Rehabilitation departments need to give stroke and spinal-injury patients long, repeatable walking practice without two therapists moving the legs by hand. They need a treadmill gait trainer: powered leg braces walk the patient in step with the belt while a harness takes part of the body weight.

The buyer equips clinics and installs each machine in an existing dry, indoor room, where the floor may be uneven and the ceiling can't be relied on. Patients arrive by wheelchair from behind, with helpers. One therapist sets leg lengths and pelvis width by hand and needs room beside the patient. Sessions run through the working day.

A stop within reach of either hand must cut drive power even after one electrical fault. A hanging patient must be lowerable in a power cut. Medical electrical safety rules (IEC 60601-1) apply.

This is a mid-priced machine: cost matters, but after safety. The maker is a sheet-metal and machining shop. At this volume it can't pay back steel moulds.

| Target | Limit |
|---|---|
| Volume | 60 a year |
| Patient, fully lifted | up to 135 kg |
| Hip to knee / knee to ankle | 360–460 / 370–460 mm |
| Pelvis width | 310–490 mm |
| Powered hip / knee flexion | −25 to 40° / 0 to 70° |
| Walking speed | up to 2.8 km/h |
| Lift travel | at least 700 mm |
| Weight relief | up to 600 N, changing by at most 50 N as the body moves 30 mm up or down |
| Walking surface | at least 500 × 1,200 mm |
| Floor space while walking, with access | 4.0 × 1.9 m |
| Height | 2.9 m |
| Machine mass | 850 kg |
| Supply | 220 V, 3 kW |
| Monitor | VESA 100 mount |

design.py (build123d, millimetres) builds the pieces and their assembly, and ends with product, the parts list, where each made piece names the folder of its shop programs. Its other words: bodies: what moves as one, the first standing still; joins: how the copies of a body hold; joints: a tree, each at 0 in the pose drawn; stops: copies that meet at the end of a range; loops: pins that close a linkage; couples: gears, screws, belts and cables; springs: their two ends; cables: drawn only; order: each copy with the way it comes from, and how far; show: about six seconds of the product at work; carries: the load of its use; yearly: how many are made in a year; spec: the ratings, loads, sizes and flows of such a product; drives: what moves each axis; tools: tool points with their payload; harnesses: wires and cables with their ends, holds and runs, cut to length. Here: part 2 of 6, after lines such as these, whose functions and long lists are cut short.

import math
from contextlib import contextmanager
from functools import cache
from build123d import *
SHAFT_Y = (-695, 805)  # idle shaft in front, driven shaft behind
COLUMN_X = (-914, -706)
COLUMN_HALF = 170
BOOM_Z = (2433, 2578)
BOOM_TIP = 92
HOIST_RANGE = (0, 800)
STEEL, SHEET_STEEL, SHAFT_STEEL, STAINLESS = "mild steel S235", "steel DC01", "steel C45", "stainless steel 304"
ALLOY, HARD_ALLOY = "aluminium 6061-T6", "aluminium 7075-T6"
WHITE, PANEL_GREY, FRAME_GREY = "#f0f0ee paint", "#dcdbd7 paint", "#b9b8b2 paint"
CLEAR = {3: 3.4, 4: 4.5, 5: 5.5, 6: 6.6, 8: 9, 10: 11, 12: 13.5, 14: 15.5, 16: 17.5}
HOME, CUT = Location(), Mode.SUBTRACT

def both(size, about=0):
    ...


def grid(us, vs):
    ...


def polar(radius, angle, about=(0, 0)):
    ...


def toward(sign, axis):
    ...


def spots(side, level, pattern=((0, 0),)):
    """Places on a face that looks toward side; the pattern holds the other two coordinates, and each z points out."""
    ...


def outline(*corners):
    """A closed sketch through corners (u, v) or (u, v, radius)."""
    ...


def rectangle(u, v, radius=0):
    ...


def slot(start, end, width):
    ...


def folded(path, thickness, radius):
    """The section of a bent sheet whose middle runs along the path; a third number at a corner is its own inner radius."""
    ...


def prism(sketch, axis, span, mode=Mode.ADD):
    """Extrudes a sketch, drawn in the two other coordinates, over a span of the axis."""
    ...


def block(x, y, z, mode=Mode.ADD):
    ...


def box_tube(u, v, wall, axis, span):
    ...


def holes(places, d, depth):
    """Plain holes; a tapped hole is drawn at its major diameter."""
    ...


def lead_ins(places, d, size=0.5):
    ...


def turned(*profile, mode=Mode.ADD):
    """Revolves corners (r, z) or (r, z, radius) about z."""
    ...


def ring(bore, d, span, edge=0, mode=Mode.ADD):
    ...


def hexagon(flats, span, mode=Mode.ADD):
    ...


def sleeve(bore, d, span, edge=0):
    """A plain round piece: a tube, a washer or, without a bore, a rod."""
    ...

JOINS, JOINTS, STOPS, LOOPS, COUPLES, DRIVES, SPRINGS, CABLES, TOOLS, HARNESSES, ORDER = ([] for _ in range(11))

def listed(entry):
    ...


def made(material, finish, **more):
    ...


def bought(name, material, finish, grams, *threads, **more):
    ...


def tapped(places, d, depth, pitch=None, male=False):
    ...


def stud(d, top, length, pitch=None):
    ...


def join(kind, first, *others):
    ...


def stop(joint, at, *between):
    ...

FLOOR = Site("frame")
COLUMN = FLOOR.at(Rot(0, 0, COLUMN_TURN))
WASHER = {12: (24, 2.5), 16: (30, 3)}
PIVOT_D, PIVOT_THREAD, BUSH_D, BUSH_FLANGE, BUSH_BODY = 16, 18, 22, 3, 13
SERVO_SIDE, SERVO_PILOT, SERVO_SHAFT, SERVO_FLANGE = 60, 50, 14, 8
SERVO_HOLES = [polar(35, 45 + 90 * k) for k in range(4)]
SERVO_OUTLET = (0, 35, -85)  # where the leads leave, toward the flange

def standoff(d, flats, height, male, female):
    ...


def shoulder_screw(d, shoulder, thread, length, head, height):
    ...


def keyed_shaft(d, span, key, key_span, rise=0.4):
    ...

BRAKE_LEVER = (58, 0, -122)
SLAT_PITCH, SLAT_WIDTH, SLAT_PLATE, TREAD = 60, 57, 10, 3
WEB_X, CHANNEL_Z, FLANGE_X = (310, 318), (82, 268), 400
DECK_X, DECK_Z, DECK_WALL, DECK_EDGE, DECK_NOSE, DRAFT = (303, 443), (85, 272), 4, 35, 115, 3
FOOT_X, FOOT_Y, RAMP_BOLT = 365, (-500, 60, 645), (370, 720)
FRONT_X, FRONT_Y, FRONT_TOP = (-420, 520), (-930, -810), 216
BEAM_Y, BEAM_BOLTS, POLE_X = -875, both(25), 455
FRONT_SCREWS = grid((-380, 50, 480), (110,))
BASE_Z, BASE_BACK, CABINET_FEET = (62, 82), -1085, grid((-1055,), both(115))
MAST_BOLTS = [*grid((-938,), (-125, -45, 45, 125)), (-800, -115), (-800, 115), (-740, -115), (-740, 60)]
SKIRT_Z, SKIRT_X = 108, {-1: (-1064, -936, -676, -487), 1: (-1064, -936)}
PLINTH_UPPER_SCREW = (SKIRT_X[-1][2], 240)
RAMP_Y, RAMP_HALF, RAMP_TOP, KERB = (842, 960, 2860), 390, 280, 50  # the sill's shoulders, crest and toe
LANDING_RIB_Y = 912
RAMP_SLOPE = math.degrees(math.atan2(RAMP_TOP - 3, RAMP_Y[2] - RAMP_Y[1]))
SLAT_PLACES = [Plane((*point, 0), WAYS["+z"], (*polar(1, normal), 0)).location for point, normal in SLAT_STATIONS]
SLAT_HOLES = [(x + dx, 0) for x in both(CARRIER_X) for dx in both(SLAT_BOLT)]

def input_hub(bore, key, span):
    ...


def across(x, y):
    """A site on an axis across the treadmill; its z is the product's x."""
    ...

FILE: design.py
def fit_slats_and_ramp():
    for place in SLAT_PLACES:
        site = across(0, SHAFT_Y[0]).at(place)
        slat = site.put("Slat", "+z", 30)
        site.screws("Sunk", 5, 16, spots("+z", SLAT_PLATE, SLAT_HOLES))
        join("glue", site.put("Tread", "+z", 12, Pos(0, 0, SLAT_PLATE)), slat)
    with FLOOR.group("front beam", "-y", 120):
        beam = FLOOR.put("Front beam", at=Pos(0, BEAM_Y, CHANNEL_Z[0] + 60))
        join("weld", beam, *FLOOR.put_all("Pole pad", [Pos(x, BEAM_Y, FRONT_TOP - 2) for x in (-340, POLE_X)]))
    FLOOR.screws("Cap", 8, 30, spots("-z", CHANNEL_Z[0] - 20, [(x, BEAM_Y + y) for x, y in grid(both(FOOT_X), BEAM_BOLTS)]))
    with FLOOR.group("front cover", "-y", 150):
        cover = FLOOR.put("Front cover")
        for x, side in zip(FRONT_X, (-1, 1)):
            join("weld", cover, FLOOR.put("Front cover end", toward(side, "x"), at=Pos(x - side, 0, 0)))
    FLOOR.screws("Button", 4, 8, spots("-y", BEAM_Y - 52, FRONT_SCREWS))
    slope = FLOOR.at(Pos(0, RAMP_Y[1], RAMP_TOP - 1.5) * Rot(-RAMP_SLOPE, 0, 0))
    ties = grid(both(RAMP_BOLT[0]), RAMP_BOLT[1:])
    with FLOOR.group("ramp", "+y", 260):
        deck = FLOOR.put("Ramp deck")
        cheeks = FLOOR.put_all("Ramp cheek", [Pos(x, 0, 0) for x in both(RAMP_HALF + 2)], "-z")
        ribs = slope.put_all("Ramp rib", [Pos(0, 140 + 188 * k, -16.5) for k in range(9)], "-z", 280)
        bearer = FLOOR.put("Ramp rib", "-z", at=Pos(0, LANDING_RIB_Y, RAMP_TOP - 18))
        join("weld", deck, *cheeks, *ribs, bearer, join("weld", FLOOR.put("Ramp sill"), bearer))
        for cheek, (x, y) in zip(cheeks, ties):
            join("weld", cheek, bearer, *ribs, FLOOR.put("Ramp tie", "-y", at=Pos(x, y, CHANNEL_Z[0])))
        join("glue", deck, slope.put("Ramp mat", at=Pos(0, 3, 1.5)), FLOOR.put("Landing mat", at=Pos(0, LANDING_RIB_Y + 1, RAMP_TOP)))
    FLOOR.screws("Cap", 8, 16, spots("-z", CHANNEL_Z[0] - 6, ties))


# ---------------------------------------------------------------- Mast, unloader and hoist, in the column's frame
MAST_X, MAST_Y, MAST_SIDE, MAST_WALL, MAST_Z = -870, 112, 80, 5, (97, 2455)
MAST_BACK, MAST_FRONT = both(MAST_SIDE / 2, MAST_X)
MAST_IN, MAST_OUT = both(MAST_SIDE / 2, MAST_Y)
BOOM_BOLTS = grid((MAST_X,), (2235, 2300, 2365, 2430))
BOOM_IN, BOOM_OUT = MAST_IN - 12, MAST_IN - 2  # shims, chosen to suit, fill the gap to the posts
SLEEVE_D = 20  # welded through a hollow section where a screw clamps it
BACK_SCREW_Y, BACK_SCREW_Z = 135, (490, 1050, 1610, 2165)
HOOD_SCREW_Z, NOSE_SCREW = 2265, (-60, 2505)
PANEL_BOLTS = grid(both(MAST_Y), (129, 430))
UNLOADER_X, ROD_Y, SPRING_Y, GUIDE_D = -767, 100, 52, 20
FOOT_Z, BRIDGE_Z, HEAD_Z, DECK_BLOCK = 562, 1010, 1700, 20  # middles of the three end blocks
PRELOAD_Z, PRELOAD_TRAVEL, CARRIAGE_Z, CARRIAGE_TRAVEL, SLIDE_PLATE = 780, 140, 1510, 25, 30
POINTER_Y = {"preload": -78, "carriage": 0}
MOTOR_GAP, POINTER, FLAG = 60, 15, 8
SPRING_LENGTH = CARRIAGE_Z - PRELOAD_Z - SLIDE_PLATE - 2 * 26
SPRING_WIRE, SPRING_D, SPRING_COILS, SPRING_FREE = 5.5, 44, 73, 480  # 2.24 N/mm each: 60 to 690 N of relief
ROPE_D, SHEAVE_R = 5, 50
MOVING_SHEAVE_Z, FIXED_SHEAVE_Z, BOOM_SHEAVE_Z = CARRIAGE_Z + 72, 2120, 2505
BOOM_SHEAVES = grid((UNLOADER_X + 2 * SHEAVE_R, -SHEAVE_R), (BOOM_SHEAVE_Z,))
SHEAVE_SEAT, SHEAVE_LIP, SHEAVE_CLIP = 41.92, 36, (44.5, (6, 7.85))  # a 6004 bearing, as in the legs' joints, and its circlip DIN 472
SHEAVE_FACES = (-8.5, 9.8)  # the first runs 1.5 off the axle's seat
GROOVE_R, GROOVE_FLARE = 2.7, 22.5
KEEPER_R = SHEAVE_R + 11  # the carriage plate is the moving sheave's keeper
BOOM_KEEPERS = [polar(KEEPER_R, angle, centre) for angle, centre in zip((135, 45), BOOM_SHEAVES)]
BRIDGE_KEEPER = polar(KEEPER_R, 160, (SHEAVE_R, 0))
# An axle holder DIN 15058 lies in the load pin's slot, and turns its measuring axis along the rope
BRIDGE_T, HOLDER_T, PIN_FLAT = 20, 5, PIVOT_D / 2 - 3
HOLDER_BOLTS = grid((SHEAVE_R - PIN_FLAT - 10,), both(18))
SHEAVE_POST_BOLTS = grid(both(16), (21,))
DRUM_R, DRUM_RIM, DRUM_FLANGE, DRUM_BORE = 45, 55, 5, 55  # the flanges stand 1.5 rope diameters over the rope
DRUM_LEAD, DRUM_TURNS, DRUM_GROOVE = 6, 7, 2  # a left-hand groove between two run-outs
DRUM_ROOT, DRUM_WIDTH = DRUM_R - ROPE_D / 2, (DRUM_TURNS + 1) * DRUM_LEAD + 2 * DRUM_FLANGE
RUN_OUT_D, DRUM_RUN_OUTS = 2 * DRUM_ROOT - 0.4, [both(DRUM_LEAD / 2, z) for z in both(DRUM_TURNS * DRUM_LEAD / 2, DRUM_WIDTH / 2)]
RIDGE_RAMP = 4  # the ridge between the turns sinks into each run-out on a cone, and leaves no feather edge
RIDGE_FEET = (DRUM_RUN_OUTS[0][1], DRUM_RUN_OUTS[1][0])
RIDGE_TOPS = (RIDGE_FEET[0] + RIDGE_RAMP, RIDGE_FEET[1] - RIDGE_RAMP)
WINCH_X, WINCH_Z = UNLOADER_X - SHEAVE_R + DRUM_R, FIXED_SHEAVE_Z - 280  # a fleet angle of 2 degrees
GUARD_D, GUARD_PIN = 26, 70  # two rollers stand 1.5 off the turns, so that none can leave its groove
GUARD_PINS = grid((0,), both(DRUM_R + (ROPE_D + GUARD_D) / 2 + 1.5))
# The rope is reeved by its plain end, takes three dead turns on the drum, passes the flange and is clamped on its face
ROPE_START = -40
ROPE_WAY, ROPE_CLAMP_BOLTS = polar(DRUM_R + 0.5, ROPE_START), grid((DRUM_R - 10,), both(6.5))
WINCH_BOLTS, DRUM_BOLTS = [polar(47, 22.5 + 45 * k) for k in range(8)], [polar(21, 60 * k) for k in range(6)]
OUTLETS = [(0, 0), (-279, 138)]
BALANCER_BOLTS = grid(both(62, OUTLETS[1][0] - 40), (BOOM_SHEAVE_Z,))
# The unloader's carriage can draw the swivel up by 50. After 58 it opens the limit switch, and after 64 it meets the stop
ROPE_STOP_Z, ROPE_BUSH_D, TRIP_RING, LIMIT_BOLTS = (2446, 2454), 20, 3, grid((36, 58), (0,))
SOFFIT_SCREW_X = (-490, -200, 60)
RETAINER, RETAINER_HOLES = 4, grid(both(15), both(19))
SCREW_D, SCREW_LEAD, NUT_BODY, NUT_NOSE = 16, 5, 30, 12
TAIL_SEAT, THRUST_SEAT = 25.98, 27.98  # N7 for the 6000 and 7001 bearings
THRUST_WIDTH, NIP = 16, 0.4  # the pair stands proud of its seat, so that the retainer clamps it at its least width too
STOP_SLEEVE_Z = (CARRIAGE_Z + CARRIAGE_TRAVEL + 36, HEAD_Z - DECK_BLOCK / 2)
SONAR_AT = (-34, -62)


@made(STEEL, FRAME_GREY)
def make_mast_post():
    half = MAST_SIDE / 2
    with BuildPart() as post:
        box_tube(MAST_SIDE, MAST_SIDE, MAST_WALL, "z", MAST_Z)
        holes(spots("+y", half, [(0, z) for _, z in BOOM_BOLTS]), SLEEVE_D + 0.2, MAST_SIDE)
        holes(spots("+x", half, grid((0,), (FOOT_Z, BRIDGE_Z, HEAD_Z))), CLEAR[10], MAST_WALL)
        holes(spots("-x", -half, grid((0,), (FOOT_Z, BRIDGE_Z, HEAD_Z))), 20, MAST_WALL)  # way for screw and driver
        holes(spots("-x", -half, [*grid(both(BACK_SCREW_Y - MAST_Y), BACK_SCREW_Z), (0, HOOD_SCREW_Z)]), 4, MAST_WALL)
        holes(spots("-x", -half, [(0, z) for y, z in PANEL_BOLTS if y > 0]), 4, MAST_WALL)
    return post.part


@made(STEEL, FRAME_GREY)
def make_mast_sleeve():
    return sleeve(13, SLEEVE_D, both(MAST_SIDE / 2))


@made(STEEL, FRAME_GREY)
def make_mast_foot():
    with BuildPart() as foot:
        prism(outline((-960, -157, 5), (-715, -157, 5), (-715, 78, 5), (-794, 157, 5), (-960, 157, 5)), "z", (BASE_Z[1], MAST_Z[0]))
        holes(spots("+z", MAST_Z[0], MAST_BOLTS), CLEAR[16], 15)
        holes(spots("+z", MAST_Z[0], TRANSFORMER_BOLTS), 8, 15)
    return foot.part


@made(STEEL, FRAME_GREY)
def make_winch_plate():
    with BuildPart() as plate:
        prism(rectangle((MAST_BACK + 12, WINCH_X + 56), both(72, WINCH_Z), 10), "y", (MAST_IN - 10, MAST_IN))
        for pattern, d in (([(0, 0)], 70.4), (WINCH_BOLTS, CLEAR[5]), (GUARD_PINS, 6)):
            holes(spots("+y", MAST_IN, [(WINCH_X + u, WINCH_Z + v) for u, v in pattern]), d, 10)
    return plate.part


@made(STEEL, FRAME_GREY)
def make_sheave_bridge():
    with BuildPart() as bridge:
        block((-BRIDGE_T, 0), both(MAST_IN), both(30))
        holes(spots("+x", 0, [(SHEAVE_R, 0)]), PIVOT_D, BRIDGE_T)
        lead_ins(spots("+x", 0, [(SHEAVE_R, 0)]), PIVOT_D)
        holes(spots("+x", 0, [BRIDGE_KEEPER]), 5, 14)
        holes(spots("-x", -BRIDGE_T, HOLDER_BOLTS), 8, BRIDGE_T)
    return bridge.part


@bought("axle holder DIN 15058 20 x 5", "steel", "zinc steel", 42)
def make_axle_holder():
    with BuildPart() as holder:
        prism(rectangle(both(10, HOLDER_BOLTS[0][0]), both(30), 2), "x", (-HOLDER_T, 0))
        holes(spots("+x", 0, HOLDER_BOLTS), CLEAR[8], HOLDER_T)
    return holder.part


@made(STEEL, FRAME_GREY)
def make_boom_plate():
    low, top, tip = BOOM_Z[0] + 2, BOOM_Z[1] - 8, BOOM_TIP - 12
    with BuildPart() as plate:
        prism(outline((-905, 2205, 8), (-905, 2455, 20), (-790, top, 20), (28, top, 20), (tip, 2518), (tip, low), (-535, low, 30), (-730, 2258, 30), (-730, 2205, 8)), "y", both(5))
        holes(spots("+y", 5, BOOM_BOLTS), 13, 10)
        holes(spots("+y", 5, BOOM_KEEPERS), 5, 10)
        holes(spots("+y", 5, BOOM_SHEAVES), 28, 10)  # way for the sheave's axle
        holes(spots("+y", 5, BALANCER_BOLTS), 6, 10)
        holes(spots("-z", low, grid(SOFFIT_SCREW_X, (0,))), 4, 9)
    return plate.part


@made(STEEL, FRAME_GREY)
def make_boom_tie():
    with BuildPart() as tie:
        box_tube(50, 50, 4, "y", both(BOOM_IN))
        holes(spots("-z", -25), 5, 4)  # vent
    return tie.part


@made(STEEL, FRAME_GREY)
def make_boom_tip():
    with BuildPart() as tip:
        block((BOOM_TIP - 12, BOOM_TIP - 2), both(160), (BOOM_Z[0] + 5, BOOM_Z[0] + 85))
        holes(spots("+x", BOOM_TIP - 2, grid(both(NOSE_SCREW[0]), NOSE_SCREW[1:])), 5, 10)
    return tip.part


@made(STEEL, FRAME_GREY)
def make_rope_stop():
    with BuildPart() as plate:
        prism(rectangle((-18, 68), both(BOOM_IN), 3), "z", ROPE_STOP_Z)
        for pattern, d in (([(0, 0)], ROPE_BUSH_D), (LIMIT_BOLTS, 3)):
            holes(spots("+z", ROPE_STOP_Z[1], pattern), d, ROPE_STOP_Z[1] - ROPE_STOP_Z[0])
    return plate.part


@bought("nylon flanged bush 14 x 20 x 12", "PA6", "#e8e2cf plastic", 4)
def make_rope_bush():
    with BuildPart() as bush:
        ring(14, ROPE_BUSH_D + 0.08, (-8, 0))
        ring(14, 30, (0, 4))
    return bush.part


@bought("nylon washer 22 x 6.4 x 3", "PA6", "#e8e2cf plastic", 1)
def make_trip_ring():  # floats round the rope; the swivel's terminal lifts it against the limit switch's fork
    return sleeve(6.4, 22, (0, TRIP_RING))


@bought("hoist limit switch with forked lever, 1 NC, positive opening, 24 V 3 A, with lead", "PA6", "black plastic", 30)
def make_limit_switch():  # case and lever as one
    fork = (TRIP_RING + 0.3, TRIP_RING + 1.5)
    with BuildPart() as switch:
        prism(rectangle((30, 64), both(12), 2), "z", (0, 10))
        prism(rectangle((-5, 34), both(11.5), 2), "z", fork)
        prism(slot((-10, 0), (0, 0), 15), "z", fork, CUT)
        holes(spots("+z", 10, LIMIT_BOLTS), CLEAR[3], 10)
    return switch.part


@made(STAINLESS, "stainless steel")
def make_boom_shim():
    with BuildPart() as shim:
        prism(rectangle(both(30, MAST_X), (BOOM_BOLTS[0][1] - 22, BOOM_BOLTS[-1][1] + 22), 4), "y", (BOOM_OUT, MAST_IN))
        holes(spots("+y", MAST_IN, BOOM_BOLTS), 12.5, MAST_IN - BOOM_OUT)
    return shim.part


@made(STEEL, FRAME_GREY)
def make_sheave_boss():
    with BuildPart() as boss:
        ring(0, 45, (10 - BOOM_IN, 0))
        holes(spots("+z", 0), 12, PIVOT_THREAD + 4)
    return boss.part


@made("PA6", "#e8e2cf plastic")
def make_sheave():
    flare = math.radians(GROOVE_FLARE)
    apex = SHEAVE_R - ROPE_D / 2 + GROOVE_R - GROOVE_R / math.sin(flare)
    with BuildPart() as sheave:
        ring(SHEAVE_LIP, 2 * SHEAVE_R + 10, SHEAVE_FACES, 0.5)
        ring(0, SHEAVE_SEAT, (-6, SHEAVE_FACES[1]), mode=CUT)
        ring(0, *SHEAVE_CLIP, mode=CUT)
        turned((apex, 0, GROOVE_R), *grid((apex + 16,), both(16 * math.tan(flare))), mode=CUT)
    return sheave.part


@bought("bore circlip DIN 472 42 x 1.75, groove 44.5 x 1.85", "spring steel", "blackened steel", 5, flexible=True)
def make_sheave_clip():
    d, (seat, _) = SHEAVE_CLIP
    with BuildPart() as clip:
        ring(d - 7.8, d, (seat, seat + 1.75))
        block((0, d), both(5), (0, d), CUT)
    return clip.part


@made(STAINLESS, "stainless steel")
def make_sheave_spacer():  # a pair carries the bearing's inner ring on the axle
    with BuildPart() as spacer:
        ring(PIVOT_D + 0.02, JOINT_D - 0.04, (0.2, 6))
        ring(PIVOT_D + 0.02, 25, (6, 10))
    return spacer.part


@bought("hexagon standoff M5 x 70, male and female", "steel", "zinc steel", 29, stud(5, 0, 8))
def make_long_keeper():
    return standoff(5, 8, 70, 8, 10)


@bought("hexagon standoff M5 x 20, male and female", "steel", "zinc steel", 8, stud(5, 0, 8))
def make_short_keeper():
    return standoff(5, 8, 20, 8, 10)


@made(ALLOY, "aluminium")
def make_winch_drum():
    crest, outer, start = DRUM_ROOT + DRUM_GROOVE, DRUM_WIDTH - DRUM_FLANGE, sum(DRUM_RUN_OUTS[0]) / 2
    groove = Plane.XZ * Pos(DRUM_ROOT + GROOVE_R, 0) * Circle(GROOVE_R)
    turn = sweep(groove, Helix(DRUM_LEAD, DRUM_LEAD, DRUM_ROOT + GROOVE_R, lefthand=True), is_frenet=True)
    barrel = [*grid((RUN_OUT_D / 2,), DRUM_RUN_OUTS[0]), *grid((crest,), RIDGE_TOPS), *grid((RUN_OUT_D / 2,), DRUM_RUN_OUTS[1])]
    with BuildPart() as drum:
        turned((10, 0), (DRUM_RIM, 0), (DRUM_RIM, DRUM_FLANGE), *barrel, (DRUM_RIM, outer), (DRUM_RIM, DRUM_WIDTH),
               (DRUM_BORE / 2, DRUM_WIDTH), (DRUM_BORE / 2, 12), (10, 12))
        for k in range(DRUM_TURNS):
            add(Pos(0, 0, start + k * DRUM_LEAD) * Rot(0, 0, ROPE_START) * turn, mode=CUT)
        holes(spots("+z", 12, DRUM_BOLTS), CLEAR[6], 12)
        holes(spots("+z", DRUM_WIDTH, [ROPE_WAY]), 5.5, DRUM_FLANGE)
        holes(spots("+z", DRUM_WIDTH, ROPE_CLAMP_BOLTS), 6, 17)
    return drum.part


@made("acetal (POM)", "black plastic")
def make_guard_roller():
    return sleeve(8.2, GUARD_D, (DRUM_FLANGE + 0.5, DRUM_WIDTH - DRUM_FLANGE - 0.5))


@bought("shoulder screw ISO 7379 8 x 70, M6", "alloy steel", "blackened steel", 35, stud(6, 0, 10))
def make_guard_pin():
    return shoulder_screw(8, GUARD_PIN, 6, 10, 13, 5.5)


@made(STEEL, "zinc steel")
def make_rope_clamp():  # its groove is shallower than the rope
    with BuildPart() as clamp:
        prism(rectangle(both(10, DRUM_R - 6), both(12.5), 3), "z", (0, 10))
        block(both(ROPE_D / 2 + 0.2, DRUM_R - 2), both(13), (0, ROPE_D - 1.5), CUT)
        holes(spots("+z", 10, ROPE_CLAMP_BOLTS), CLEAR[6], 10)
    return clamp.part


HOIST_GEAR = "strain wave gearbox size 25, 100:1, 87 Nm, with crossed roller output bearing"


@bought(HOIST_GEAR, "steel", "grey steel", 1900, tapped(spots("+z", 0, WINCH_BOLTS), 5, 13), tapped(spots("-z", -62, SERVO_HOLES), 5, 11))
def make_hoist_gear():
    with BuildPart() as gear:
        ring(0, 107, (-42, 0), 1)
        ring(0, 70, (0, 8))
        prism(rectangle(both(31), both(31), 3), "z", (-62, -42))
        holes(spots("+z", 0, WINCH_BOLTS), 5, 13)
        holes(spots("-z", -62, SERVO_HOLES), 5, 11)
        holes(spots("-z", -62), SERVO_PILOT, 4)
        holes(spots("+z", 8), 60.1, 38)
        Hole(12.55)
    return gear.part


@bought(HOIST_GEAR, "steel", "bright steel", 700, tapped(spots("+z", 18, DRUM_BOLTS), 6, 12))
def make_hoist_gear_output():
    with BuildPart() as output:
        ring(0, 60, (-29.5, 18))
        ring(0, 19.96, (18, 23))
        holes(spots("+z", 18, DRUM_BOLTS), 6, 12)
    return output.part


@bought(HOIST_GEAR, "steel", "bright steel", 65)
def make_hoist_wave_generator():
    return input_hub(SERVO_SHAFT, 5, (-56, -30.5))


def end_block():
    """Blank of the unloader's three blocks, with the two tapped holes toward the mast."""
    back = MAST_FRONT - UNLOADER_X
    prism(outline((back, -135), (42, -135, 15), (42, 135, 15), (back, 135)), "z", both(DECK_BLOCK / 2))
    holes(spots("-x", back, grid(both(MAST_Y), (0,))), 10, 24)


@made(ALLOY, "aluminium")
def make_unloader_foot():
    top = DECK_BLOCK / 2
    with BuildPart() as foot:
        end_block()
        holes(spots("+z", top), THRUST_SEAT, THRUST_WIDTH - NIP)
        lead_ins(spots("+z", top), THRUST_SEAT)
        holes(spots("+z", top), 24, DECK_BLOCK)
        holes(spots("+z", top, RETAINER_HOLES), 4, 10)
        holes(spots("+z", top, grid((0,), both(ROD_Y))), CLEAR[8], DECK_BLOCK)
        holes(spots("+z", top, SERVO_HOLES), 5, DECK_BLOCK)
    return foot.part


@made(ALLOY, "aluminium")
def make_unloader_bridge():
    top = DECK_BLOCK / 2
    with BuildPart() as bridge:
        end_block()
        holes(spots("+z", top, grid((0,), both(ROD_Y))), GUIDE_D + 0.5, DECK_BLOCK)
        holes(spots("+z", top, grid((0,), both(SPRING_Y))), 52, DECK_BLOCK)
        holes(spots("+z", top), 22, DECK_BLOCK)
        holes(spots("-z", -top), TAIL_SEAT, 8 + NIP)
        lead_ins(spots("-z", -top), TAIL_SEAT)
    return bridge.part


@made(ALLOY, "aluminium")
def make_unloader_head():
    top = DECK_BLOCK / 2
    with BuildPart() as head:
        end_block()
        holes(spots("+z", top, grid((0,), both(ROD_Y))), GUIDE_D, DECK_BLOCK)
        holes(spots("+z", top, [(-SHEAVE_R, 0)]), 14, DECK_BLOCK)
        holes(spots("+z", top, [SONAR_AT]), 16, DECK_BLOCK)
    return head.part


def slide_plate(pointer_y):
    top = SLIDE_PLATE / 2
    prism(rectangle(both(42), both(125), 15), "z", both(top))
    holes(spots("+z", top, grid((0,), both(ROD_Y))), 32, SLIDE_PLATE)
    lead_ins(spots("+z", top, grid((0,), both(ROD_Y))), 32)
    holes(spots("+z", top, grid((0,), both(SPRING_Y))), 8, SLIDE_PLATE)
    holes(spots("+x", 42, [(pointer_y, 0)]), 4, 18)


@made(ALLOY, "aluminium")
def make_preload_plate():
    with BuildPart() as plate:
        slide_plate(POINTER_Y["preload"])
        Hole(12)  # M24 x 1.5 for the ball nut
    return plate.part


@made(ALLOY, "aluminium")
def make_carriage_plate():
    with BuildPart() as plate:
        slide_plate(POINTER_Y["carriage"])
        holes(spots("+z", SLIDE_PLATE / 2, SHEAVE_POST_BOLTS), CLEAR[8], SLIDE_PLATE)
    return plate.part


@made(ALLOY, "aluminium")
def make_sheave_post():
    axle = MOVING_SHEAVE_Z - CARRIAGE_Z
    with BuildPart() as post:
        block(both(25), (10, 35), (SLIDE_PLATE / 2, axle + 22))
        holes(spots("-y", 10, [(0, axle)]), 12, 25)
        holes(spots("-z", SLIDE_PLATE / 2, SHEAVE_POST_BOLTS), 8, 23)
    return post.part


ROD_LENGTH = HEAD_Z - FOOT_Z


@bought("hardened and ground guide shaft 20 h6, one end tapped M8", "steel", "chrome", 2800, tapped(spots("-z", 0), 8, 20))
def make_guide_rod():
    with BuildPart() as rod:
        ring(0, GUIDE_D - 0.03, (0, ROD_LENGTH), 1)
        holes(spots("-z", 0), 8, 20)
    return rod.part


@bought("linear ball bush LM20UU", "bearing steel", "bright steel", 87)
def make_linear_bush():
    return sleeve(GUIDE_D + 0.02, 31.97, both(21), 0.5)


@bought("set collar 20 x 40 x 15 with urethane buffer", "steel", "blackened steel", 100, tapped(spots("+x", 20), 8, 10))
def make_stop_collar():
    with BuildPart() as collar:
        ring(GUIDE_D, 40, both(7.5), 0.5)
        holes(spots("+x", 20), 8, 14)
    return collar.part


@made(ALLOY, "aluminium")
def make_stop_sleeve():  # backs the top collar when the whole patient hangs on the rope
    return sleeve(21, 30, STOP_SLEEVE_Z)


@made("spring steel", "blackened steel")
def make_unloader_spring():
    return sleeve(SPRING_D - 2 * SPRING_WIRE, SPRING_D, (0, SPRING_LENGTH))


def ball_screw(length):
    """The shoulder lies on z = 0; journal, lock nut thread and keyed drive end are below it."""
    ring(0, SCREW_D, (0, length))
    ring(0, 12, (-25, 0))
    keyed_shaft(10, (-45, -24), 3, (-43, -27), 0.25)


def ball_nut():
    with BuildPart() as piece:
        ring(SCREW_D + 0.1, 32, (0, NUT_BODY), 0.5)
        ring(SCREW_D + 0.1, 24, (NUT_BODY, NUT_BODY + NUT_NOSE))
    return piece.part


def screw_set(length):
    return f"ball screw 16 x 5, thread {length} long, with round nut, M24 x 1.5 nose and wipers"


LOCK_THREAD, NOSE_THREAD = stud(12, -THRUST_WIDTH, 9, 1), stud(24, NUT_BODY + NUT_NOSE, NUT_NOSE, 1.5)
UNLOADER_THREAD = BRIDGE_Z - FOOT_Z - DECK_BLOCK


@bought(screw_set(UNLOADER_THREAD), "bearing steel", "bright steel", 660, LOCK_THREAD)
def make_unloader_screw():
    with BuildPart() as screw:
        ball_screw(UNLOADER_THREAD)
        ring(0, 10.007, (UNLOADER_THREAD, UNLOADER_THREAD + 10))  # k5 for the 6000 bearing
    return screw.part


@bought(screw_set(UNLOADER_THREAD), "bearing steel", "grey steel", 160, NOSE_THREAD)
def make_unloader_nut():
    return ball_nut()


THRUST_PAIR = "angular contact ball bearing pair 7001 DB, 12 x 28 x 16, sealed"


@bought(THRUST_PAIR, "bearing steel", "bright steel", 32)
def make_thrust_outer_ring():
    return sleeve(17.1, 28, (-THRUST_WIDTH, 0))


@bought(THRUST_PAIR, "bearing steel", "bright steel", 14)
def make_thrust_inner_ring():
    return sleeve(12, 17, (-THRUST_WIDTH, 0))


@bought("ball bearing 6000-2RS, 10 x 26 x 8", "bearing steel", "bright steel", 14)
def make_tail_outer_ring():
    return sleeve(15.1, 26, (0, 8))


@bought("ball bearing 6000-2RS, 10 x 26 x 8", "bearing steel", "bright steel", 5)
def make_tail_inner_ring():
    return sleeve(10, 15, (0, 8))


def round_nut(thread, d, height):
    with BuildPart() as piece:
        ring(thread, d, (0, height), 1.5)
        with PolarLocations(d / 2, 4):
            Box(3.5, 4, 4 * height, mode=CUT)
    return piece.part


@bought("slotted lock nut M12 x 1", "steel", "blackened steel", 12, tapped(spots("+z", 8), 12, 8, 1))
def make_screw_lock_nut():
    return round_nut(12, 20, 8)


@made(STAINLESS, "stainless steel")
def make_bearing_retainer():
    with BuildPart() as plate:
        prism(rectangle(both(21), both(25), 5), "z", (0, RETAINER))
        holes(spots("+z", RETAINER), 23, RETAINER)
        holes(spots("+z", RETAINER, RETAINER_HOLES), CLEAR[4], RETAINER)
    return plate.part


COUPLING_SCREWS = {10: -36, SERVO_SHAFT: -58}

@bought("jaw coupling 30 x 40, bores 10 and 14, keyways", "aluminium", "aluminium", 60, tapped(spots("-x", -15, grid((0,), COUPLING_SCREWS.values())), 4, 8))
def make_coupling():
    with BuildPart() as coupling:
        ring(0, 30, (-66, -26), 0.5)
        for bore, key, span in ((10, 3, (-46, -26)), (SERVO_SHAFT, 5, (-66, -48))):
            holes(spots("+z", span[1]), bore, span[1] - span[0])
            block((0, bore / 2 + 0.45 * key), both(key / 2), span, CUT)
        holes(spots("-x", -15, grid((0,), COUPLING_SCREWS.values())), 4, 12)
    return coupling.part


@bought("aluminium spacer 10 x 5.3 x 60", "aluminium", "aluminium", 9)
def make_motor_spacer():
    return sleeve(5.3, 10, (0, MOTOR_GAP))


@bought("red nylon spacer 7 x 4.3 x 15", "PA6", "#c0281e plastic", 1)
def make_pointer_sleeve():
    return sleeve(4.3, 7, (0, POINTER))


@made("acetal (POM)", "#3a3538 plastic")
def make_pointer_flag():  # stands out through the upper slot
    with BuildPart() as flag:
        prism(rectangle(both(FLAG / 2), both(38), 1), "z", (0, FLAG))
        Hole(CLEAR[4] / 2)
    return flag.part


@bought("ultrasonic distance sensor M16, 24 V, 30 to 300 mm, with lead", "brass", "nickel", 45, stud(16, 0, 40))
def make_carriage_sensor():
    with BuildPart() as sensor:
        ring(0, 16, (-40, 22))
        hexagon(22, (0, 5))
    return sensor.part


LOAD_PIN_TAIL, HOLDER_ROOM = BRIDGE_T + HOLDER_T + 6, 0.6  # the slot clears both faces of the holder


@bought("load pin 16 with head and slot for an axle holder, 5 kN, 5 V, with amplifier and lead", "stainless steel", "stainless steel", 110)
def make_load_pin():
    with BuildPart() as pin:
        ring(0, PIVOT_D - 0.04, (-LOAD_PIN_TAIL, 22), 1)
        ring(0, 24, (20, 28), 0.5)
        block((-PIVOT_D, -PIN_FLAT), both(PIVOT_D), both(HOLDER_T / 2 + HOLDER_ROOM, -BRIDGE_T - HOLDER_T / 2), CUT)
    return pin.part


@bought("spring balancer 3 to 5 kg, 2 m of rope", "aluminium", "#2c2e33 paint", 1500)
def make_spring_balancer():
    with BuildPart() as balancer:
        ring(0, 108, (0, 80), 4)
        prism(slot((-62, 0), (62, 0), 22), "z", (0, 6))
        holes(spots("+z", 6, grid(both(62), (0,))), CLEAR[6], 6)
    return balancer.part


def fit_sheave(site, name, way, axle="Pivot screw", travel=40):
    wheel = site.joint(name, "hinge", name)
    with site.group(name, way, 130):
        sheave = wheel.put("Sheave")
        join("press", sheave, wheel.at(Pos(0, 0, -6)).unit("Joint outer ring", "Joint inner ring", site.body)[0])
        join("snap", sheave, wheel.put("Sheave clip"))
        for side in ("-z", "+z"):
            site.fit("Sheave spacer", spots(side, 0))
    return site.put(axle, at=Pos(0, 0, -10), travel=travel)


def fit_ball_screw(face, seat, kind, body, turn=0):
    """Bearing pair, retainer, screw and lock nut; face lies on the mouth of the seat."""
    site = face.at(Pos(0, 0, NIP))
    outer, _ = site.unit("Thrust outer ring", "Thrust inner ring", body)
    join("press", outer, seat)
    retainer = site.put("Bearing retainer")
    site.screws("Cap", 4, 12, spots("+z", RETAINER, RETAINER_HOLES))
    spindle = site.at(Rot(0, 0, turn), body)
    screw = spindle.put(f"{kind} screw")
    spindle.fit("Screw lock nut", spots("-z", -THRUST_WIDTH))
    return screw, retainer


def fit_slide_plate(site, joint, piece, travel, pointer_y, eyes, flag=False):
    """A plate with its bushes and spring eyes, threaded onto the guide rods between two pairs of collars."""
    rods, drop = grid((0,), both(ROD_Y)), HEAD_Z - site.point(0, 0, 0)[2] + travel + 50

    def collars(end):
        seat = site.at(Pos(0, 0, end * (travel + 21 + 7.5)), "frame")
        names = seat.fit("Stop collar", spots("+z", 0, rods), drop)
        seat.screws("Set", 8, 10, spots("+x", GUIDE_D / 2 + 10, grid(both(ROD_Y), (0,))))
        return names[0]

    under = collars(-1)
    with site.group(piece.lower(), "+z", drop):
        plate, bushes = site.put(piece), site.put_all("Linear bush", spots("+z", 0, rods))
        join("glue", plate, *bushes)  # retaining compound
        site.fit("Pointer sleeve", spots("+x", 42, [(pointer_y, 0)]))
        tip = site.at(spots("+x", 42 + POINTER, [(pointer_y, 0)])[0])
        if flag:
            tip.put("Pointer flag")
        tip.screws("Cap", 4, 30, spots("+z", FLAG * flag))
        site.at(Rot(0, 0, 90)).fit("Eye bolt", spots(toward(eyes, "z"), eyes * SLIDE_PLATE / 2, grid(both(SPRING_Y), (0,))))
    stop(joint, -travel, bushes[0], under)
    stop(joint, travel, bushes[0], collars(1))


def fit_unloader():
    axis = COLUMN.at(Pos(UNLOADER_X, 0, 0))
    shoulder, rods_at = axis.at(Pos(0, 0, FOOT_Z + DECK_BLOCK / 2)), grid((0,), both(ROD_Y))
    lower = axis.joint("unloader", "slide", "preload plate", (0, ROD_Y, PRELOAD_Z), range=both(PRELOAD_TRAVEL)).at(Pos(0, 0, PRELOAD_Z))
    upper = axis.joint("carriage", "slide", "carriage", (0, ROD_Y, CARRIAGE_Z), range=both(CARRIAGE_TRAVEL), holds_by="load").at(Pos(0, 0, CARRIAGE_Z))
    spindle = shoulder.joint("unloader screw", "hinge", "unloader screw")
    with COLUMN.group("unloader", "+x", 100):
        screw, _ = fit_ball_screw(shoulder, axis.put("Unloader foot", at=Pos(0, 0, FOOT_Z)), "Unloader", spindle.body)
        spindle.put("Coupling", "-z")
        shoulder.fit("Motor spacer", spots("-z", -DECK_BLOCK, SERVO_HOLES))
        motor = shoulder.at(Pos(0, 0, -DECK_BLOCK - MOTOR_GAP) * Rot(0, 0, 90))
        servo = motor.unit("Braked stator", "Braked rotor", spindle.body, "-z", turn=-90)
        WIRED["unloader"] = lead(servo[0], motor, SERVO_OUTLET, "+z")
        for bore, z in COUPLING_SCREWS.items():
            spindle.screws("Set", 4, 6, spots("-x", -bore / 2 - 6, [(0, z)]))
        motor.screws("Cap", 5, 80, spots("-z", -SERVO_FLANGE, SERVO_HOLES))
        shoulder.fit("Guide rod", spots("+z", 0, rods_at))
        shoulder.screws("Cap", 8, 35, spots("-z", -DECK_BLOCK, rods_at))
        ball = lower.put("Unloader nut", "+z", 320, Pos(0, 0, -SLIDE_PLATE / 2 - NUT_BODY))
        fit_slide_plate(lower, "unloader", "Preload plate", PRELOAD_TRAVEL, POINTER_Y["preload"], 1)
        with axis.group("unloader bridge", "+z", 740):
            bridge = axis.put("Unloader bridge", at=Pos(0, 0, BRIDGE_Z))
            outer, inner = shoulder.at(Pos(0, 0, NIP + UNLOADER_THREAD)).unit("Tail outer ring", "Tail inner ring", spindle.body, "-z")
        join("press", bridge, outer)
        join("press", screw, inner)
        start = (CARRIAGE_Z + PRELOAD_Z - SPRING_LENGTH) / 2
        for y in both(SPRING_Y):
            spring = lower.put("Unloader spring", "+z", 260, Pos(0, y, start - PRELOAD_Z))
            SPRINGS.append({"copy": spring, "from": [lower.body, axis.point(0, y, start)], "to": [upper.body, axis.point(0, y, start + SPRING_LENGTH)]})
        fit_slide_plate(upper, "carriage", "Carriage plate", CARRIAGE_TRAVEL, POINTER_Y["carriage"], -1, flag=True)
        upper.put("Sheave post")
        upper.screws("Cap", 8, 50, spots("-z", -SLIDE_PLATE / 2, SHEAVE_POST_BOLTS))
        fit_sheave(upper.at(spots("-y", 0, [(0, MOVING_SHEAVE_Z - CARRIAGE_Z)])[0]), "moving sheave", "+y")
        axis.fit("Stop sleeve", spots("+z", 0, rods_at), 145)
        axis.put("Unloader head", at=Pos(0, 0, HEAD_Z))
        axis.fit("Carriage sensor", spots("+z", HEAD_Z + DECK_BLOCK / 2, [SONAR_AT]), 45)
    COLUMN.screws("Cap", 10, 25, spots("-x", MAST_FRONT - MAST_WALL, grid(both(MAST_Y), (FOOT_Z, BRIDGE_Z, HEAD_Z))))
    COUPLES.append({"follows": "unloader screw", "drive": "unloader", "ratio": -360 / SCREW_LEAD, "between": [screw, ball], "unit": True})
    DRIVES.append({"joint": "unloader", "by": servo, "rated": 1430, "peak": 3000, "speed": 250, "brake": True})


def fit_mast():
    with COLUMN.group("mast", "+z", 60):
        foot = COLUMN.put("Mast foot")
        far = COLUMN.put("Mast post", at=Pos(MAST_X, MAST_Y, 0))
        bridge = COLUMN.put("Sheave bridge", "-y", at=Pos(UNLOADER_X - SHEAVE_R - 10, 0, FIXED_SHEAVE_Z))
        join("weld", far, foot, bridge, COLUMN.put("Winch plate", "-y"))
        join("weld", far, *[COLUMN.put(piece, "+y", at=Pos(*GATE_HINGE, z)) for piece, z in zip(("Stop bracket", "Latch bracket"), BRACKET_Z)])
        near = COLUMN.put("Mast post", "-y", at=Pos(MAST_X, -MAST_Y, 0))
        join("weld", near, foot, bridge, COLUMN.put("Shelf pad", "-y"))
        for post, side in ((far, 1), (near, -1)):
            join("weld", post, *COLUMN.fit("Mast sleeve", spots(toward(side, "y"), side * MAST_Y, BOOM_BOLTS), 90))
    for bolt in MAST_BOLTS:
        COLUMN.fit("Washer M16", spots("+z", MAST_Z[0], [bolt]))
        COLUMN.screws("Cap", 16, 35, spots("+z", MAST_Z[0] + WASHER[16][1], [bolt]))
    BARE["Mast"] = BARE["Winch"] = ORDER[-1]


def fit_hoist():
    winch = COLUMN.at(spots("+y", MAST_IN - 10, [(WINCH_X, WINCH_Z)])[0])
    drum = winch.joint("winch", "hinge", "drum", range=[math.degrees(length / DRUM_R) for length in HOIST_RANGE])
    rotor = winch.joint("hoist rotor", "hinge", "hoist rotor")
    with COLUMN.group("winch", [(0, -26, 0), (150, 0, 0)]):
        _, output, wave = winch.step([winch.add("Hoist gear"), drum.add("Hoist gear output"), rotor.add("Hoist wave generator")])
        motor = winch.at(Pos(0, 0, -62) * Rot(0, 0, 90))
        servo = motor.unit("Braked stator", "Braked rotor", rotor.body, "-z", turn=-90)
        WIRED["hoist"] = lead(servo[0], motor, SERVO_OUTLET, "+z")
        CABLES.append({"d": 5, "finish": "black rubber", "through": [["frame", motor.point(*BRAKE_LEVER), motor.way("+z")], ["frame", COLUMN.point(COLUMN_X[0] + 20, *RELEASE_AT), COLUMN.way("-x")]]})
        winch.screws("Cap", 5, 16, spots("-z", -62 - SERVO_FLANGE, SERVO_HOLES))
    winch.screws("Cap", 5, 20, spots("+z", 10, WINCH_BOLTS))
    barrel = drum.put("Winch drum", at=Pos(0, 0, 18))
    drum.screws("Cap", 6, 20, spots("+z", 30, DRUM_BOLTS))
    face = drum.at(Pos(0, 0, 18 + DRUM_WIDTH))
    face.put("Rope clamp")
    face.screws("Cap", 6, 25, spots("+z", 10, ROPE_CLAMP_BOLTS))
    for x, y in GUARD_PINS:
        winch.put("Guard roller", toward(y, "y"), 15, Pos(x, y, 18))
    winch.fit("Guard pin", spots("+z", 10, GUARD_PINS), GUARD_PIN + 12)
    back, front = both(SHEAVE_R, UNLOADER_X)
    fit_sheave(COLUMN.at(spots("+x", back, [(SHEAVE_R, FIXED_SHEAVE_Z)])[0]), "fixed sheave", "+z", "Load pin", 55)
    holder = COLUMN.at(Pos(back - 10 - BRIDGE_T, 0, FIXED_SHEAVE_Z))
    holder.put("Axle holder", [(0, -6, 0), (-70, 0, 0)])
    holder.screws("Cap", 8, 16, spots("-x", -HOLDER_T, HOLDER_BOLTS))
    COLUMN.at(Pos(0, 0, FIXED_SHEAVE_Z)).fit("Short keeper", spots("+x", back - 10, [BRIDGE_KEEPER]))
    with COLUMN.group("boom", "+z", 280):
        far = COLUMN.put("Boom plate", at=Pos(0, BOOM_IN + 5, 0))
        join("weld", far, *COLUMN.fit("Sheave boss", spots("-y", 10, BOOM_SHEAVES)))
        ties = COLUMN.put_all("Boom tie", [Pos(-785, 0, 2490), Pos(-430, 0, 2480), Pos(-180, 0, 2480)], "-y")
        buffer = COLUMN.put("Rope stop", "-y")
        near = COLUMN.put("Boom plate", "-y", at=Pos(0, -BOOM_IN - 5, 0))
        for part in (*ties, buffer, COLUMN.put("Boom tip", "+x")):
            join("weld", part, far, near)
        bush = join("press", *COLUMN.fit("Rope bush", spots("-z", ROPE_STOP_Z[0])), buffer)
        limit = COLUMN.at(Pos(0, 0, ROPE_STOP_Z[1]))
        join("rests", limit.put("Trip ring"), bush)
        limit.put("Limit switch", travel=130)
        limit.screws("Cap", 3, 16, spots("+z", 10, LIMIT_BOLTS))
        for name, place in zip(("knee sheave", "drop sheave"), spots("-y", 0, BOOM_SHEAVES)):
            fit_sheave(COLUMN.at(place), name, "+y")
        COLUMN.fit("Long keeper", spots("-y", BOOM_IN, BOOM_KEEPERS), 12)
        COLUMN.fit("Spring balancer", spots("+y", BOOM_OUT, [(OUTLETS[1][0] - 40, BOOM_SHEAVE_Z)]))
        COLUMN.screws("Cap", 6, 16, spots("+y", BOOM_OUT + 6, BALANCER_BOLTS))
    COLUMN.put_all("Boom shim", [HOME, Pos(0, -BOOM_OUT - MAST_IN, 0)], "-x", 80)
    for side in (-1, 1):
        COLUMN.screws("Cap", 12, 120, spots(toward(side, "y"), side * MAST_OUT, BOOM_BOLTS))
        COLUMN.fit("Washer M12", spots(toward(-side, "y"), side * BOOM_IN, BOOM_BOLTS), 32)
        COLUMN.fit("Lock nut M12", spots(toward(-side, "y"), side * (BOOM_IN - WASHER[12][1]), BOOM_BOLTS), 29)
    FLOOR.joint("hoist", "cord", "swivel", (0, 0, ROPE_STOP_Z[0]), "-z", range=HOIST_RANGE)
    COUPLES.append({"follows": "hoist", "drive": "winch", "ratio": math.radians(DRUM_R), "drum": barrel})
    COUPLES.append({"follows": "hoist rotor", "drive": "winch", "ratio": -100, "between": [wave, output], "unit": True})
    DRIVES.append({"joint": "winch", "by": servo, "rated": 87, "peak": 200, "speed": 51, "brake": True})
    top = BOOM_SHEAVE_Z + SHEAVE_R
    way = [("frame", (back, 2 * SHEAVE_R, WINCH_Z), "+z"), ("frame", (back, 2 * SHEAVE_R, FIXED_SHEAVE_Z), "+z"),
           ("frame", (back, SHEAVE_R, FIXED_SHEAVE_Z + SHEAVE_R), "-y"), ("frame", (back, 0, FIXED_SHEAVE_Z), "-z"),
           ("carriage", (back, 0, MOVING_SHEAVE_Z), "-z"), ("carriage", (UNLOADER_X, 0, MOVING_SHEAVE_Z - SHEAVE_R), "+x"),
           ("carriage", (front, 0, MOVING_SHEAVE_Z), "+z"), ("frame", (front, 0, BOOM_SHEAVE_Z), "+z"),
           ("frame", (front + SHEAVE_R, 0, top), "+x"), ("frame", (-SHEAVE_R, 0, top), "+x"),
           ("frame", (0, 0, BOOM_SHEAVE_Z), "-z"), ("frame", (0, 0, ROPE_STOP_Z[0]), "-z"), ("swivel", (0, 0, SWIVEL_TOP), "-z")]
    CABLES.append({"d": ROPE_D, "finish": "stainless steel", "through": [[body, COLUMN.point(*p), COLUMN.way(w)] for body, p, w in way]})


# ---------------------------------------------------------------- Column panels
SKIN, SKIN_BEND, CORNER_BEND, RETURN = 2, 3, 8, 50
COLUMN_TOP, PANEL_SEAM, PANEL_FOOT = 2200, 1765, DECK_Z[1] + 4
CABINET_BACK, CABINET_TOP = -1092, 450
FRONT_PANEL_HALF, FRONT_SCREW_Y, LOWER_SCREW_Z, UPPER_SCREW_Z = 160, 140, (476, 1015, 1555), (1800, 2170)
CABINET_SCREWS = grid(both(148), (115, 415))
LID_SCREW, PLINTH_SCREW, TYPE_PLATE = (-1068, 434), (-672, -136), ((-818, -726), (180, 271))
SCALE_SLOTS = {"preload": (634, 926), "carriage": (1438, 1587)}
KNOB_AT, DISPLAY_AT, SWITCH_AT = (-810, 1516), (-825, 1444), (-823, 1352)
SIDE_SOCKETS, PEG_AT, NOTICE = [(-806, 370), (-850, 340)], (-146, 1605), ((-998, -773), (565, 852))
LAPTOP_SOCKETS_AT, INLET_AT, FAN_AT, TRUNK_PORT = (0, 560), (0, 108), (-60, 200), (-808, 1130)
RELEASE_AT, CLINCH_HOLE, TRUNK_D = (0, 1800), 5.4, 12.4
HOOD_LINE = [(MAST_BACK - 1, COLUMN_TOP + 2), (MAST_BACK - 1, 2462), (-797, BOOM_Z[1] - 1), (36, BOOM_Z[1] - 1), (BOOM_TIP - 1, 2523), (BOOM_TIP - 1, BOOM_Z[0] + 5)]
EAR_HOLES = [(-532, 2410), (-679, 2218)]


def cabinet_side(front, top):
    face, rear = COLUMN_HALF - SKIN / 2, CABINET_BACK + 1.5 * SKIN
    prism(folded([(rear, COLUMN_HALF - 35), (rear, face), (MAST_BACK + 7, face)], SKIN, SKIN_BEND), "z", (BASE_Z[1], CABINET_TOP - SKIN - SKIN_BEND))
    block((MAST_BACK, front), both(SKIN / 2, face), (BASE_Z[1], top))
    holes(spots("-x", CABINET_BACK + SKIN, CABINET_SCREWS[2:]), CLINCH_HOLE, SKIN)
    holes(spots("+y", COLUMN_HALF, [SIDE_STUD]), 5, SKIN)
    holes(spots("+y", COLUMN_HALF, [*grid(SKIRT_X[1], (SKIRT_Z,)), LID_SCREW]), CLEAR[4], SKIN)


def side_panel():
    """The column's panel on +y, with returns in front and behind."""
    face, lip, front, back = COLUMN_HALF - SKIN / 2, COLUMN_HALF - RETURN, COLUMN_X[1] - 1.5 * SKIN, MAST_BACK - SKIN / 2
    prism(folded([(back, lip), (back, face), (front, face, CORNER_BEND), (front, lip)], SKIN, SKIN_BEND), "z", (CABINET_TOP + 6, COLUMN_TOP))
    prism(folded([(back + 8, face), (front, face), (front, lip)], SKIN, CORNER_BEND), "z", (PANEL_FOOT, CABINET_TOP + 6))
    holes(spots("+x", COLUMN_X[1] - SKIN, grid((FRONT_SCREW_Y,), LOWER_SCREW_Z + UPPER_SCREW_Z)), CLINCH_HOLE, SKIN)
    holes(spots("+x", MAST_BACK, grid((BACK_SCREW_Y,), BACK_SCREW_Z)), CLEAR[5], SKIN)


@made(SHEET_STEEL, PANEL_GREY)
def make_far_panel():
    with BuildPart() as panel:
        side_panel()
        for z in BRACKET_Z:
            prism(rectangle(both(32, MAST_X), both(12, z), 3), "y", (160, 180), CUT)
        holes(spots("+y", COLUMN_HALF, [TRUNK_PORT]), 32, SKIN)
        holes(spots("+y", COLUMN_HALF, [FAR_STUD]), 5, SKIN)
    return panel.part


@made(SHEET_STEEL, PANEL_GREY)
def make_cabinet_side():
    with BuildPart() as panel:
        cabinet_side(-812, PANEL_FOOT - 1)
    return panel.part


@made(SHEET_STEEL, PANEL_GREY)
def make_near_panel():
    sheet = (-COLUMN_HALF, SKIN - COLUMN_HALF)
    with BuildPart() as panel:
        side_panel()
        cabinet_side(COLUMN_X[1] - 15, CABINET_TOP - SKIN - SKIN_BEND)
        mirror(about=Plane.XZ, mode=Mode.REPLACE)
        block((-730, COLUMN_X[1]), sheet, (BASE_Z[1], DECK_Z[1]))
        holes(spots("-y", -COLUMN_HALF, SHELF_BOLTS), CLEAR[6], SKIN)
        prism(rectangle(both(34, DISPLAY_AT[0]), both(27, DISPLAY_AT[1]), 1), "y", sheet, CUT)
        holes(spots("-y", -COLUMN_HALF, [KNOB_AT]), 22, SKIN)
        holes(spots("+x", COLUMN_X[1] - SKIN, [PEG_AT]), 10, SKIN)
        holes(spots("-y", -COLUMN_HALF, [SWITCH_AT, *SIDE_SOCKETS]), 16, SKIN)
    return panel.part


def front_panel(span, screws):
    prism(rectangle(both(FRONT_PANEL_HALF), span, 2), "x", (COLUMN_X[1] - SKIN, COLUMN_X[1]))
    holes(spots("+x", COLUMN_X[1], grid(both(FRONT_SCREW_Y), screws)), CLEAR[4], SKIN)


SCALE_TICKS = [((POINTER_Y["preload"] + 14, z), (POINTER_Y["preload"] + 26, z)) for z in range(PRELOAD_Z - PRELOAD_TRAVEL, PRELOAD_Z + PRELOAD_TRAVEL + 1, 20)]
SCALE_TICKS += [((10, z), (22, z)) for z in range(CARRIAGE_Z - 35, CARRIAGE_Z + 36, 5)]


@made(SHEET_STEEL, PANEL_GREY)
def make_scale_panel():
    face = COLUMN_X[1]
    with BuildPart() as panel:
        front_panel((PANEL_FOOT, PANEL_SEAM - 1), LOWER_SCREW_Z)
        for name, (low, top) in SCALE_SLOTS.items():
            prism(slot((POINTER_Y[name], low + 5), (POINTER_Y[name], top - 5), 10), "x", (face - SKIN, face), CUT)
        holes(spots("+x", face, [PEG_AT]), CLEAR[4], SKIN)
        holes(spots("+x", face, [SCALE_STUD]), 5, SKIN)
        with Locations([(face, (a[0] + b[0]) / 2, a[1]) for a, b in SCALE_TICKS]):
            Box(0.6, 12, 0.2, mode=CUT)
    return panel.part


@made(SHEET_STEEL, PANEL_GREY)
def make_winch_panel():
    with BuildPart() as panel:
        front_panel((PANEL_SEAM + 1, 2268), UPPER_SCREW_Z)
    return panel.part


@made(SHEET_STEEL, PANEL_GREY)
def make_back_panel():
    sheet = (COLUMN_X[0], COLUMN_X[0] + SKIN)
    with BuildPart() as panel:
        prism(rectangle(both(COLUMN_HALF - 5), (CABINET_TOP - 8, COLUMN_TOP), 2), "x", sheet)
        holes(spots("-x", sheet[0], grid(both(BACK_SCREW_Y), BACK_SCREW_Z)), CLEAR[4], SKIN)
        prism(rectangle(both(40, LAPTOP_SOCKETS_AT[0]), both(20, LAPTOP_SOCKETS_AT[1]), 1), "x", sheet, CUT)
        holes(spots("-x", sheet[0], [RELEASE_AT]), 16, SKIN)
        holes(spots("-x", sheet[0], [BACK_STUD]), 5, SKIN)
        for z in range(1900, 2021, 20):  # vents
            prism(slot((-55, z), (55, z), 5), "x", sheet, CUT)
    return panel.part


FAN_HOLES = grid(both(35.75, FAN_AT[0]), both(35.75, FAN_AT[1]))


@made(SHEET_STEEL, PANEL_GREY)
def make_cabinet_cover():
    back, top, sheet = CABINET_BACK + SKIN / 2, CABINET_TOP - SKIN / 2, (CABINET_BACK, CABINET_BACK + SKIN)
    with BuildPart() as cover:
        prism(folded([(back, BASE_Z[1]), (back, top), (COLUMN_X[0] - 0.5, top)], SKIN, SKIN_BEND), "y", both(COLUMN_HALF))
        holes(spots("-x", CABINET_BACK, CABINET_SCREWS + FAN_HOLES), CLEAR[4], SKIN)
        holes(spots("-x", CABINET_BACK, [COVER_STUD]), 5, SKIN)
        prism(rectangle(both(30, INLET_AT[0]), both(16, INLET_AT[1]), 1), "x", sheet, CUT)
        for k in range(-3, 4):  # fan grille
            prism(slot((FAN_AT[0] - 26, FAN_AT[1] + 9 * k), (FAN_AT[0] + 26, FAN_AT[1] + 9 * k), 5), "x", sheet, CUT)
    return cover.part


@made(STEEL, PANEL_GREY)
def make_cover_lug():
    with BuildPart() as lug:
        block(both(10, LID_SCREW[0]), both(2.5), (LID_SCREW[1] - 8, CABINET_TOP - SKIN))
        holes(spots("+y", 2.5, [LID_SCREW]), 4, 5)
    return lug.part


@made(SHEET_STEEL, WHITE)
def make_plinth():
    start, face, top = COLUMN_X[1] + 2, -COLUMN_HALF, DECK_Z[1]
    with BuildPart() as plinth:
        prism(folded([(face + 1, top - 10), (face + 1, top - 1), (face + 10, top - 1)], SKIN, 6), "x", (start, -434))
        prism(outline((start, BASE_Z[1]), (-461, BASE_Z[1]), (-450, 240), (-444, 254), (-434, top - 10), (start, top - 10)), "y", (face, face + SKIN))
        prism(outline((start, face + 10), (-434, face + 10), (-434, face + 18), (start, 118)), "z", (top - SKIN, top))
        holes(spots("-y", face, [*grid(SKIRT_X[-1][2:], (SKIRT_Z,)), PLINTH_UPPER_SCREW]), CLEAR[4], SKIN)
        holes(spots("+z", top, [PLINTH_SCREW]), CLEAR[5], SKIN)
    return plinth.part


@made(SHEET_STEEL, PANEL_GREY)
def make_hood_wrap():
    with BuildPart() as wrap:
        prism(folded(HOOD_LINE, SKIN, SKIN_BEND), "y", both(COLUMN_HALF - SKIN))
        holes(spots("+x", BOOM_TIP, grid(both(NOSE_SCREW[0]), NOSE_SCREW[1:])), CLEAR[5], SKIN)
        holes(spots("+x", MAST_BACK, grid(both(MAST_Y), (HOOD_SCREW_Z,))), CLEAR[4], SKIN)
    return wrap.part


@made(SHEET_STEEL, PANEL_GREY)
def make_hood_cheek():
    rim = [(x + dx, z + dz) for (x, z), (dx, dz) in zip(HOOD_LINE, ((-1, 0), (-1, 0.4), (-0.4, 1), (0.4, 1), (1, 0.4), (1, 0)))]
    with BuildPart() as cheek:
        prism(outline(rim[0], *[(*p, 5) for p in rim[1:5]], rim[5], (-510, rim[5][1], 3), (-510, 2395, 8), (-578, 2392, 20), (-658, 2313, 20), (-658, rim[0][1], 8)), "y", both(SKIN / 2))
        holes(spots("+y", SKIN / 2, EAR_HOLES), 10, SKIN)
    return cheek.part


@made(SHEET_STEEL, PANEL_GREY)
def make_soffit():
    z = BOOM_Z[0] + SKIN / 2
    with BuildPart() as soffit:
        prism(folded([(COLUMN_X[1] + 2, 2269), (-520, z), (BOOM_TIP, z)], SKIN, SKIN_BEND), "y", both(COLUMN_HALF - 2.5))
        holes(spots("-z", BOOM_Z[0], OUTLETS), 32, SKIN)
        holes(spots("-z", BOOM_Z[0], grid(SOFFIT_SCREW_X, both(BOOM_IN + 5))), CLEAR[4], SKIN)
    return soffit.part


def grommet(bore):
    with BuildPart() as piece:
        turned((bore / 2, 3), (24, 3, 2), (24, 0), (16, 0), (16, -SKIN), (16.8, -SKIN), (15.5, -5), (bore / 2, -5))
    return piece.part


@bought("rubber grommet for a 32 hole, bore 26, rim 48", "rubber", "black rubber", 7)
def make_rope_grommet():  # lets the swivel through
    return grommet(26)


@bought("rubber strain relief grommet for a 32 hole, cable 10 to 12", "rubber", "black rubber", 10)
def make_cable_grommet():
    return grommet(TRUNK_D)


@made("PET", "#f4f4f6 plastic")
def make_notice_board():
    with BuildPart() as board:
        prism(rectangle(*NOTICE, 3), "y", (-COLUMN_HALF - 1.5, -COLUMN_HALF))
    return board.part


@made("aluminium 5052-H32", "aluminium")
def make_type_plate():
    with BuildPart() as plate:
        prism(rectangle(*TYPE_PLATE, 3), "y", (-COLUMN_HALF - 1, -COLUMN_HALF))
    return plate.part


def snap_body(width, height, depth):
    """The part of a snap-in unit that lies behind the panel, with its two barbs."""
    prism(rectangle(both(width / 2 - 0.1), both(height / 2 - 0.1), 1), "z", (-depth, 0))
    prism(outline((-width / 2 - 0.4, -SKIN), (width / 2 + 0.4, -SKIN), (width / 2 - 0.2, -7), (0.2 - width / 2, -7)), "y", both(height / 4))


def snap_barrel(d, depth):
    turned((0, 0), (d / 2 - 0.05, 0), (d / 2 - 0.05, -SKIN), (d / 2 + 0.4, -SKIN), (d / 2 - 0.2, -7), (d / 2 - 0.2, -depth), (0, -depth))


@bought("snap-in panel display 76 x 62, 24 V 1 W, CAN", "ABS", "#8fbcf0 plastic", 70)
def make_load_display():
    with BuildPart() as display:
        prism(rectangle(both(38), both(31), 4), "z", (0, 4))
        block(both(31), both(24), (3, 4), CUT)
        snap_body(68, 54, 10)
    return display.part


@bought("snap-in rotary control 22 mm with 50 mm knob, 24 V", "ABS", "black plastic", 45)
def make_round_control():
    with BuildPart() as control:
        turned((0, 0), (27, 0), (27, 6, 2), (17, 8), (15, 26, 4), (0, 26))
        snap_barrel(22, 14)
    return control.part


@bought("snap-in key switch 16 mm, off - on - start with spring return, 24 V 1 A", "ABS", "black plastic", 15)
def make_key_switch():
    with BuildPart() as switch:
        ring(0, 20, (0, 5), 1)
        block(both(2), both(9), (5, 16))
        snap_barrel(16, 22)
    return switch.part


@bought("snap-in panel socket M8, 4 poles, with leads", "PA6", "black plastic", 4)
def make_side_socket():
    with BuildPart() as socket:
        ring(0, 22, (0, 5), 1)
        snap_barrel(16, 8)
        holes(spots("+z", 5), 11.4, 2)
    return socket.part


@bought("snap-in pull knob 16 mm with Bowden cable and return spring", "PA6", "#c0281e plastic", 70)
def make_release_knob():  # lowers the patient without power, against the drive's dynamic brake
    with BuildPart() as knob:
        turned((0, 0), (11, 0), (11, 4), (5, 4), (5, 16), (15, 18), (15, 26, 4), (0, 26))
        snap_barrel(16, 20)
    return knob.part


@listed({"bought": "CLINCH M4"})
def make_clinch_nut():
    with BuildPart() as piece:
        turned((2, -0.9), (CLINCH_HOLE / 2, -0.9), (CLINCH_HOLE / 2, 0), (3.95, 0), (3.95, 2), (2, 2))
    return piece.part


@made(STAINLESS, "stainless steel")
def make_pendant_peg():
    with BuildPart() as peg:
        turned((0, 0), (6, 0), (6, 40), (9, 43), (9, 47), (8, 48), (0, 48))
        holes(spots("-z", 0), 4, 10)
    return peg.part


def clinch_front(panel, side):
    join("press", panel, *COLUMN.fit("Clinch nut", spots("-x", COLUMN_X[1] - 2 * SKIN, grid((side * FRONT_SCREW_Y,), LOWER_SCREW_Z + UPPER_SCREW_Z))))


def clinch_stud(panel, side, level, at, out="-z"):
    """Returns the harness end on the panel's earth stud."""
    places = spots(side, level, [at])
    return lug(join("press", *COLUMN.fit("Panel earth stud", places), panel), COLUMN.at(places[0]), COLUMN.way(out))


def clinch_cabinet(panel, side):
    join("press", panel, *COLUMN.fit("Clinch nut", spots("+x", CABINET_BACK + 2 * SKIN, [(y, z) for y, z in CABINET_SCREWS if y * side > 0])))
    earth(panel.split("-")[0], clinch_stud(panel, toward(-side, "y"), side * (COLUMN_HALF - SKIN), SIDE_STUD), 150, (-1062, side * 138, 112))


def fit_far_panel():
    with COLUMN.group("far panel", "+y", 220):
        panel = join("snap", COLUMN.put("Far panel"), *COLUMN.fit("Cable grommet", spots("+y", COLUMN_HALF, [TRUNK_PORT])))
        clinch_front(panel, 1)
        earth("Far panel", clinch_stud(panel, "-y", COLUMN_HALF - SKIN, FAR_STUD), 385, (-704, 10, 120), (-716, 60, 200), (-735, 98, 255), (-770, 145, 295))
    with COLUMN.group("cabinet side", "-x", 200):
        clinch_cabinet(COLUMN.put("Cabinet side"), 1)
    COLUMN.screws("Button", 4, 8, spots("+y", COLUMN_HALF, grid(SKIRT_X[1], (SKIRT_Z,))))
